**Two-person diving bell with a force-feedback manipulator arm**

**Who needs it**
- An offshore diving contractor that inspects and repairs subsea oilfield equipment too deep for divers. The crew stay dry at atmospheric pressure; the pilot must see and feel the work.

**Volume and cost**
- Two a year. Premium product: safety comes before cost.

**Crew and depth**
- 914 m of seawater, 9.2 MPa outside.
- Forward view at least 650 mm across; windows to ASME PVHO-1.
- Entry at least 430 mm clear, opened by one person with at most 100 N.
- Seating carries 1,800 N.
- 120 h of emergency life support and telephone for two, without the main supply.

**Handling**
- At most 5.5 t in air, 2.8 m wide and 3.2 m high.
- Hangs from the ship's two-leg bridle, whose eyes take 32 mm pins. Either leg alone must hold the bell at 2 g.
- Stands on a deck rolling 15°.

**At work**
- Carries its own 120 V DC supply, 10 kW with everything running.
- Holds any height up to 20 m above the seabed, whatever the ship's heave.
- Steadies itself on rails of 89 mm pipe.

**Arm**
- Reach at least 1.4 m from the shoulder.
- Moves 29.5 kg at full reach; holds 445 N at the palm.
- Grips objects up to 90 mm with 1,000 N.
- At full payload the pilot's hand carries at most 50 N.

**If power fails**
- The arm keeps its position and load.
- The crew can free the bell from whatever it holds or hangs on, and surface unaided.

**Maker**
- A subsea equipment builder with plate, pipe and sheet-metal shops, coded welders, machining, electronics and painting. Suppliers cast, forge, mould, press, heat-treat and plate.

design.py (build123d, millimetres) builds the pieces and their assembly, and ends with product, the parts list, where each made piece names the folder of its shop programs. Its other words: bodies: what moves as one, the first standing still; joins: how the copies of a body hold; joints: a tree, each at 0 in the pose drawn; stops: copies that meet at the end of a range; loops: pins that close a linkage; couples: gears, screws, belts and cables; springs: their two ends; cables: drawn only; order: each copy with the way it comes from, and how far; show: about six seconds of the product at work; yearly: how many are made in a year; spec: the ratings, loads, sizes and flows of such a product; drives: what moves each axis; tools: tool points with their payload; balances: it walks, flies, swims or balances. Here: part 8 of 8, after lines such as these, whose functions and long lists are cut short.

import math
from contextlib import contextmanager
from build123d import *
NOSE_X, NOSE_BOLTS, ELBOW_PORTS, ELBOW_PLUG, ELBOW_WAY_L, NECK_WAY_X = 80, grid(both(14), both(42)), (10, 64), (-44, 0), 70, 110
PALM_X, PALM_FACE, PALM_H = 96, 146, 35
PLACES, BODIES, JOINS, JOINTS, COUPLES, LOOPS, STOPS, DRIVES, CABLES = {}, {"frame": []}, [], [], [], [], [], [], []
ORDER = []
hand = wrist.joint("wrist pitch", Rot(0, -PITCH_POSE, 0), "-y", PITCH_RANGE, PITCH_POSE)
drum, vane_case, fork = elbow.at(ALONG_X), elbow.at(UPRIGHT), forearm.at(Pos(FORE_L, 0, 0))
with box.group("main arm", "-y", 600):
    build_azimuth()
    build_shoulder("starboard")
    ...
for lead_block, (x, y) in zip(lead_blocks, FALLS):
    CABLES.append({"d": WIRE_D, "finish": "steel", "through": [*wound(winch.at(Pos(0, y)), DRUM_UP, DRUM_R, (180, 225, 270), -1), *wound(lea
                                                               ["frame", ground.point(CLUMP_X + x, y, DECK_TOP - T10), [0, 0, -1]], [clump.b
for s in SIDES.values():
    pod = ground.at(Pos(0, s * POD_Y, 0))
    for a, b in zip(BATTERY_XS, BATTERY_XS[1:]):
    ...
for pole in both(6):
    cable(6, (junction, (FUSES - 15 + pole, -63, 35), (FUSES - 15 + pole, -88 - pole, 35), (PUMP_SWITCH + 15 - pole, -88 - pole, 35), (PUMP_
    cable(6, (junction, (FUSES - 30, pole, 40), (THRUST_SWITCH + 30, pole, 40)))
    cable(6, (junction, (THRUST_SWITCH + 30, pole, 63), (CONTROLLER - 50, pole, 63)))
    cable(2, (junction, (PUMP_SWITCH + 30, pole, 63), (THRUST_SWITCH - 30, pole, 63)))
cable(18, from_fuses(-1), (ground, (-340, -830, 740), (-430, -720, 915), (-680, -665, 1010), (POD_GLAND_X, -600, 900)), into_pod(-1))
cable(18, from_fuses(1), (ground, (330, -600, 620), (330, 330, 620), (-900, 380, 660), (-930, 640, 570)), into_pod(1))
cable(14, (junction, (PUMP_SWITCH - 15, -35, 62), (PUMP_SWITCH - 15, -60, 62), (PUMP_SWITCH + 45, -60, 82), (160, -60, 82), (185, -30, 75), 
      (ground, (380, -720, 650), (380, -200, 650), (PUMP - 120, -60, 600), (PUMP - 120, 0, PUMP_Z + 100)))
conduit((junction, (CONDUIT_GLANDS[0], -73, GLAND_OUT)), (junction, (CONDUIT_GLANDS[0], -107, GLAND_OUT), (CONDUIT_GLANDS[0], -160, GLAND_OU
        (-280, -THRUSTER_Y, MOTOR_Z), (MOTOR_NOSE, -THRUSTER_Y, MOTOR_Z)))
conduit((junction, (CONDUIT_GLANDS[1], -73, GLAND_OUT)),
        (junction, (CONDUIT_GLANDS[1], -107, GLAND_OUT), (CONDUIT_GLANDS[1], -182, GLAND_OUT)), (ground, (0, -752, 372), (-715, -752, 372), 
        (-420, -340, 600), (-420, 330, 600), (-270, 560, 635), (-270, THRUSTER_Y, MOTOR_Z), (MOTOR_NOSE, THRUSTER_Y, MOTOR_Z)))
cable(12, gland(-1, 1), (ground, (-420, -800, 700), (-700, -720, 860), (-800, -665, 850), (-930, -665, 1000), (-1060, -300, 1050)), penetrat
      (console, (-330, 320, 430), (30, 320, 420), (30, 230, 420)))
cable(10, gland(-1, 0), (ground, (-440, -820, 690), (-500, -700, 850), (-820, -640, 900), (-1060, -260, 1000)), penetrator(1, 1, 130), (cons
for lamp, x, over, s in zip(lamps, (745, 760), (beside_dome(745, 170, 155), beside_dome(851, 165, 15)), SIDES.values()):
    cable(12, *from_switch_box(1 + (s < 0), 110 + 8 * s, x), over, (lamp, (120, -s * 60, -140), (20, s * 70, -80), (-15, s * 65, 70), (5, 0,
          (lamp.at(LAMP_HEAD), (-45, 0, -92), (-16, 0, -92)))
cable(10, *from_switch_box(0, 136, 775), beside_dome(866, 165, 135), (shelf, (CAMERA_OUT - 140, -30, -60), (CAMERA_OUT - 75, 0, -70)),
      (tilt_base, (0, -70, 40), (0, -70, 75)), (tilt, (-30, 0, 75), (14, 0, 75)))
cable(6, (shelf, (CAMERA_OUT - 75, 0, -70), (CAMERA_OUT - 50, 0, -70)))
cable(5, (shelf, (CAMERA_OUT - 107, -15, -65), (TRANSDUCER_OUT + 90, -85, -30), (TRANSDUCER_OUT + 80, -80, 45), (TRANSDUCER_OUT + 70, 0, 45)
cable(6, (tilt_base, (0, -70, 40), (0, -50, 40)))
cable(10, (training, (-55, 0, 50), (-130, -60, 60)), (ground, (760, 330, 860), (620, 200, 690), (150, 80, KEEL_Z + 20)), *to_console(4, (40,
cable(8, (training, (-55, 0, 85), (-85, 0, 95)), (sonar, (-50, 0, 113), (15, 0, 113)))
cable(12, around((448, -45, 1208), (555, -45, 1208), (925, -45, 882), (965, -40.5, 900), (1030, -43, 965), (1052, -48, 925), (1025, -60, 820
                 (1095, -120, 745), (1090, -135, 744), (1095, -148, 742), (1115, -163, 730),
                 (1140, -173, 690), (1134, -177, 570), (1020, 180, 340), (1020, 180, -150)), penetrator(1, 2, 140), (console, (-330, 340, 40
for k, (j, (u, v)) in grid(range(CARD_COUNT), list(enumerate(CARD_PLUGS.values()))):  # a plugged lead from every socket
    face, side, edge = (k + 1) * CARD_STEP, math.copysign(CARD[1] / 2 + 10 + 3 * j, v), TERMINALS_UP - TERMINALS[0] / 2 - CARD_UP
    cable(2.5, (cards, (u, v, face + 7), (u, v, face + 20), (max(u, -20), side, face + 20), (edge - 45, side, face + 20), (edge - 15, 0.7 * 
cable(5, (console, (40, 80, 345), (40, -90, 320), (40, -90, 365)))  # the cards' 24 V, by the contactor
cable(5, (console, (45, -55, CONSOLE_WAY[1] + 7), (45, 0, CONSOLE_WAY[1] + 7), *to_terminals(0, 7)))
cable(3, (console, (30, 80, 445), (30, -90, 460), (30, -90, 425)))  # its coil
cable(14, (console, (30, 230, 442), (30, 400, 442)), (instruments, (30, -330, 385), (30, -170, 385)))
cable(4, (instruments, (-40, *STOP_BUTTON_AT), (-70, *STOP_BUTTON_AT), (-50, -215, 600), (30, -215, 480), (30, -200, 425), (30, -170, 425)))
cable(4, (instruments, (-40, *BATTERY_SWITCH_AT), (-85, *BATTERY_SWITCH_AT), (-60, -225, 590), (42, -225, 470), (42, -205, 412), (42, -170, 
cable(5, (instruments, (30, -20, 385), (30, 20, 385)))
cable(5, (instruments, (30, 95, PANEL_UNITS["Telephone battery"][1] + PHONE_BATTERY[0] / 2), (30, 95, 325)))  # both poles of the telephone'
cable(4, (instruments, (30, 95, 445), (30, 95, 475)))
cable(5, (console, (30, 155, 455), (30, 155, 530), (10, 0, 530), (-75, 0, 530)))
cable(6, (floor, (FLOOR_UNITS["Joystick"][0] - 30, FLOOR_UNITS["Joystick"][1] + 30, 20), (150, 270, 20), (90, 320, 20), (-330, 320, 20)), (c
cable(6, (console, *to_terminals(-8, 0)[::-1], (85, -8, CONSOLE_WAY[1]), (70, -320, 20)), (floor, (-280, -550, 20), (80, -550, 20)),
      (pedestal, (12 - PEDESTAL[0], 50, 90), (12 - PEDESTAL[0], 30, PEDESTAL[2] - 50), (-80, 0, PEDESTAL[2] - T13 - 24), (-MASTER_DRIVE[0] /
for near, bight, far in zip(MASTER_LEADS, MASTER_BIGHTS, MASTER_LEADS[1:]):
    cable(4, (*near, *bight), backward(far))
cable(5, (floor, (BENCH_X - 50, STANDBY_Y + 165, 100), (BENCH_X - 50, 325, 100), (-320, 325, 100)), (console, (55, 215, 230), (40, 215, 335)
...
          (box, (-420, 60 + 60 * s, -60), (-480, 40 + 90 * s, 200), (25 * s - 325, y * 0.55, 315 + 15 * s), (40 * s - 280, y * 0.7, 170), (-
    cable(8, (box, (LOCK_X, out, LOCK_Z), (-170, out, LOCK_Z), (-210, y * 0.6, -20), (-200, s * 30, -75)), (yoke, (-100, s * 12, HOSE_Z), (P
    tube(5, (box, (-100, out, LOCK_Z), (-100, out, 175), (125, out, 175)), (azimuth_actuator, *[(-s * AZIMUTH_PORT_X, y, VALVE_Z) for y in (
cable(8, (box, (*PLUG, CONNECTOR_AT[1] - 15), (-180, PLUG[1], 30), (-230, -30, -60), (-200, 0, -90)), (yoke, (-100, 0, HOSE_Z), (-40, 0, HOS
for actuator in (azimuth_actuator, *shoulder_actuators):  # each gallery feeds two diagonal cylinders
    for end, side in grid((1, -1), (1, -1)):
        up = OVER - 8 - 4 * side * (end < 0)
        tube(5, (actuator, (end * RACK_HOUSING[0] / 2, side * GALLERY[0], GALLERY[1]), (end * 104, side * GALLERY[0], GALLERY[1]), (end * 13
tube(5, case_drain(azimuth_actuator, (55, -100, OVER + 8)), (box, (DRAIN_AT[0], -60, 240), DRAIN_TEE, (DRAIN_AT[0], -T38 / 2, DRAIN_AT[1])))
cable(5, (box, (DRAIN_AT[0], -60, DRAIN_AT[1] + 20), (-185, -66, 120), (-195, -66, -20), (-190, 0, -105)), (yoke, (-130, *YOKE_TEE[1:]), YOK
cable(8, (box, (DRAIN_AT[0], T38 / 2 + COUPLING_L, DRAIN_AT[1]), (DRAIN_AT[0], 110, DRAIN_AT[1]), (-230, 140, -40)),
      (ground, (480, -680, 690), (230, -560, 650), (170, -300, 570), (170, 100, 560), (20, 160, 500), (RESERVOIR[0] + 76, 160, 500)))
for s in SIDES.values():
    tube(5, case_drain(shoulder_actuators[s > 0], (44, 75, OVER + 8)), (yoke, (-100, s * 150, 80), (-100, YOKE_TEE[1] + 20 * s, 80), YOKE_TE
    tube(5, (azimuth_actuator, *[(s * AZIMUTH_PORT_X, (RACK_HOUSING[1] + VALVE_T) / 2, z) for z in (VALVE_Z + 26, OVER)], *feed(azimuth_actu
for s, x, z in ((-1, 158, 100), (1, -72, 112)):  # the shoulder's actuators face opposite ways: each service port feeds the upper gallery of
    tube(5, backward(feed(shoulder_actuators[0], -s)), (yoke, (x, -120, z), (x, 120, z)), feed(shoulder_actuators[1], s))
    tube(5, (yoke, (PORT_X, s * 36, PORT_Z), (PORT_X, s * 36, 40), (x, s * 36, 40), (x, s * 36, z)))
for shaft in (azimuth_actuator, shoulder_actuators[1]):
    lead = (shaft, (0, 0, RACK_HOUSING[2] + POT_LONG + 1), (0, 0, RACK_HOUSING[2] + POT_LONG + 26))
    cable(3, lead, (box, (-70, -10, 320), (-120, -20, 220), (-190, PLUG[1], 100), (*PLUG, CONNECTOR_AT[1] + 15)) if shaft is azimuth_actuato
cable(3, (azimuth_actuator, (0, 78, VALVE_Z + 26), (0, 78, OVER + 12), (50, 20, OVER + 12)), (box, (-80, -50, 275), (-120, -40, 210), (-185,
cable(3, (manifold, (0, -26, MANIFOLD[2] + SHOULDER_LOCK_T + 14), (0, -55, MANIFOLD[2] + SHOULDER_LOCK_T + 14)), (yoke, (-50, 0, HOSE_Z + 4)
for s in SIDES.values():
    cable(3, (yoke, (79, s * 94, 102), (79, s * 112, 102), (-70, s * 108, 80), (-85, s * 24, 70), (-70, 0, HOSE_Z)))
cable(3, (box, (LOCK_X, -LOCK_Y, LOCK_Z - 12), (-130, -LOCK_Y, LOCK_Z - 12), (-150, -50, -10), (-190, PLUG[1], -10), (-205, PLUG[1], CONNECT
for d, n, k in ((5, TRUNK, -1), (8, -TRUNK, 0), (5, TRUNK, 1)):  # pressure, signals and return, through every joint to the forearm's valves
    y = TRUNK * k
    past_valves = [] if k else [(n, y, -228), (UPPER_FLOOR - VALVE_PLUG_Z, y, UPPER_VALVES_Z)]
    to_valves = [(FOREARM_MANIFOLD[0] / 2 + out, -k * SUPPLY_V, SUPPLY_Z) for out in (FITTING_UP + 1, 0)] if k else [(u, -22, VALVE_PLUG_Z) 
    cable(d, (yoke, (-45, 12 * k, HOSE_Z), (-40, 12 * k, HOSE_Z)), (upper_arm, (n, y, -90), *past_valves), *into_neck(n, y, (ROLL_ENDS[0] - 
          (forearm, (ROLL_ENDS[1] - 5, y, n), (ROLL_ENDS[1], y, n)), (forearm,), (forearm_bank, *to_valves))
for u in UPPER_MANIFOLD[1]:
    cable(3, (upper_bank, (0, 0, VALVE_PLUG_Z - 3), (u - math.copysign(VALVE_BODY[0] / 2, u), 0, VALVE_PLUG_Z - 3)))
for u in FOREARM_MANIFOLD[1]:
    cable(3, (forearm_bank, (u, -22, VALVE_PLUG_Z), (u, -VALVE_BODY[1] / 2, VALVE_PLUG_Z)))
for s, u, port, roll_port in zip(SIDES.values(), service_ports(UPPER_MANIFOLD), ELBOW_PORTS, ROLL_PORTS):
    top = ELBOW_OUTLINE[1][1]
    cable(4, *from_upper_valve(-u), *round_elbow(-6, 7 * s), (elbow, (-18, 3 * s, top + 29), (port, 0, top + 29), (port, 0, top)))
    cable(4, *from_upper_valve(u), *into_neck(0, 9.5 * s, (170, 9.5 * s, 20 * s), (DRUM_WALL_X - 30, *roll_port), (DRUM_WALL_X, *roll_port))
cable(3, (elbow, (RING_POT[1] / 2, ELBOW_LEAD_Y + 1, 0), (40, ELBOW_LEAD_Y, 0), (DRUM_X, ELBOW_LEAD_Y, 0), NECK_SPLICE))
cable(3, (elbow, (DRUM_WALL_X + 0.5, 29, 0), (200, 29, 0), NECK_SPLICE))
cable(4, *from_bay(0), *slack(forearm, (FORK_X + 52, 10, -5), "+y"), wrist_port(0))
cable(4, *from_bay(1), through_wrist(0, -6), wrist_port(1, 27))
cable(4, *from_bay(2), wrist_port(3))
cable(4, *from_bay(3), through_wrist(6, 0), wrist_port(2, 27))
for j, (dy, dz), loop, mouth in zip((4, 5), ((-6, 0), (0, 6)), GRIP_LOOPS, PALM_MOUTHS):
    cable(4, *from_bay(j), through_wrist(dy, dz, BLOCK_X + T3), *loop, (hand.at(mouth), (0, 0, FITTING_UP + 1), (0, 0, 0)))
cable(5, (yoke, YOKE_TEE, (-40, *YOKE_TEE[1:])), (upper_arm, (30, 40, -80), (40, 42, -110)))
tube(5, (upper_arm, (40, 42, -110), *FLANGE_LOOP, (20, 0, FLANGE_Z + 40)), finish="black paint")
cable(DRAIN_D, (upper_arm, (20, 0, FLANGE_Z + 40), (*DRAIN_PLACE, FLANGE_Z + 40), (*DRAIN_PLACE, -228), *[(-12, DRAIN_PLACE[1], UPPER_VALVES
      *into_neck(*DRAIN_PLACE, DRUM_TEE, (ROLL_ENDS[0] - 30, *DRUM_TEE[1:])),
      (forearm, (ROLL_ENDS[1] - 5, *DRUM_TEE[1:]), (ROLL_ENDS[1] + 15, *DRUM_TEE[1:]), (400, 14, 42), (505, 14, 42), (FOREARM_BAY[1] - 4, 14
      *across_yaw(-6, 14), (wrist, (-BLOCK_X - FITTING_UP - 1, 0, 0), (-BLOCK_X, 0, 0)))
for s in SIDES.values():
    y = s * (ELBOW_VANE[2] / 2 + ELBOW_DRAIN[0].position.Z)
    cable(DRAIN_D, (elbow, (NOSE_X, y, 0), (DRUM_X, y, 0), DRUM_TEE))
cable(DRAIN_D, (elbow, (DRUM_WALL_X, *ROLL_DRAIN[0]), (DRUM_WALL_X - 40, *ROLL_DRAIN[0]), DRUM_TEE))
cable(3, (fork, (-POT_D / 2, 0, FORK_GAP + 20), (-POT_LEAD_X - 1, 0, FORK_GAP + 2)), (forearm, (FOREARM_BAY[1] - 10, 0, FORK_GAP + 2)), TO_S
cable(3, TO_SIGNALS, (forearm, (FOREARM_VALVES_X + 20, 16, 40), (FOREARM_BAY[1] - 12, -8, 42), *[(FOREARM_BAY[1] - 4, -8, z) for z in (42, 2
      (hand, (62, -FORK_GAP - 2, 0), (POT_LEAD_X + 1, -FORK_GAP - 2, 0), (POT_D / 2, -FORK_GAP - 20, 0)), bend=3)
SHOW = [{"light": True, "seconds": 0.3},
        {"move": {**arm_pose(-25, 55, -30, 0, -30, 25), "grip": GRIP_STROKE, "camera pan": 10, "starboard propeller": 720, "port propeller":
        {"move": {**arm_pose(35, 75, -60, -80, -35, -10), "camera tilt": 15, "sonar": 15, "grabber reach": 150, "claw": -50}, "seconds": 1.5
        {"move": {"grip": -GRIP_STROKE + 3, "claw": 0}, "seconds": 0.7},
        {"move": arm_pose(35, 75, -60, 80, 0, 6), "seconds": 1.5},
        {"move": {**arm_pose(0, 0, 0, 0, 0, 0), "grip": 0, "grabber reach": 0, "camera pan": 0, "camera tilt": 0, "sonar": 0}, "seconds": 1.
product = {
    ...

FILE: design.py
    # Rails: 120 V from two strings of ten 12 V batteries, each with a 100 A fuse and a two-pole contactor in its pod, by the 18 mm cables to the fuse block in the junction box.
    #   Battery switch: feeds both pod contactors from the standby battery, by a pair in the 10 and 18 mm cables; off, no 120 V leaves the pods.
    #   It floats: the hull carries no current, and the switch box watches for a leak to it.
    #   24 V, 20 A from the converter on the console (12 mm cable, aft penetrators); 12 V, 0.05 A from the regulator on each servo card.
    # Pump motor, 33 A: contactor 1, 14 mm cable. Thrusters, 18 A each, 35 A peak: contactor 2 and the controller, by the two conduits.
    # Stop button: drops those two contactors (10 mm cable, aft penetrators) and the third, which feeds the servo cards and the master's motors, and shuts the lock valve.
    #   Joystick: the same cable. The scrubber and telephone run on.
    # If the 120 V fails, the standby battery runs the scrubber until its soda lime is spent; then the crew hang the lithium hydroxide curtains, which need no power.
    #   The telephone changes over to its own battery, 24 V, 0.85 A (5 mm cable on the panel), which feeds nothing else.
    # Seven servo valves, 8 mA, with two transducers each, and six potentiometers: one servo card an axis, 10 mm cable to the arm connector, 8 mm down the arm.
    # Six master motors, 1.9 A peak, and their potentiometers: the bridge of the same card, 6 mm cable.
    # Winch and grabber: valve pack, 8 mm cable. Lamps, 4 A each, camera, its drives, the sonar and the telephone's transducer: switch box, lowest penetrators.
    #   The strobes and the gas monitor have their own cells.
    # Oil: 21 MPa, 10 l/min from the pump, by 12 mm hoses through the lock valve and back by a check valve. Without power the lock valve vents the arm's supply,
    #   and the port locks shut every actuator, so that arm and load stay where they are. All cases drain to the reservoir by a line of their own.
    #   The compensators' level switches stop the pump (valve pack, 8 mm cable).
    # Hand pump: one tube and hull valve each to the arm's release bolts, the claw's, the cutters on the clump's wires and the lifting pins.
    # Oxygen: 8.5 m3 in the two spheres, each by its own restrictor, tube and hull valve to the regulator.
    "cables": CABLES,
    "order": ORDER,
    "show": SHOW,
    "spec": {"grams": 5500000,
             "volts": 120, "watts": 10000, "ip": 68,  # sealed against 9.2 MPa from outside
             "emergency_hours": 120,  # oxygen, absorbent and telephone for two, without the 120 V
             "flows": [{"of": "oil", "bar": 210, "in": vane_case.point(ELBOW_PORTS[1], 40, 0), "out": vane_case.point(12, -35, 0)}],  # the longest drilled way, to the elbow's vane
             "loads": [{"on": "Palm-1", "newtons": 445, "way": [0, 0, -1], "at": hand.point(PALM_FACE, 0, 0)}, {"on": "Bench-1", "newtons": 1800, "way": [0, 0, -1]}]},
}
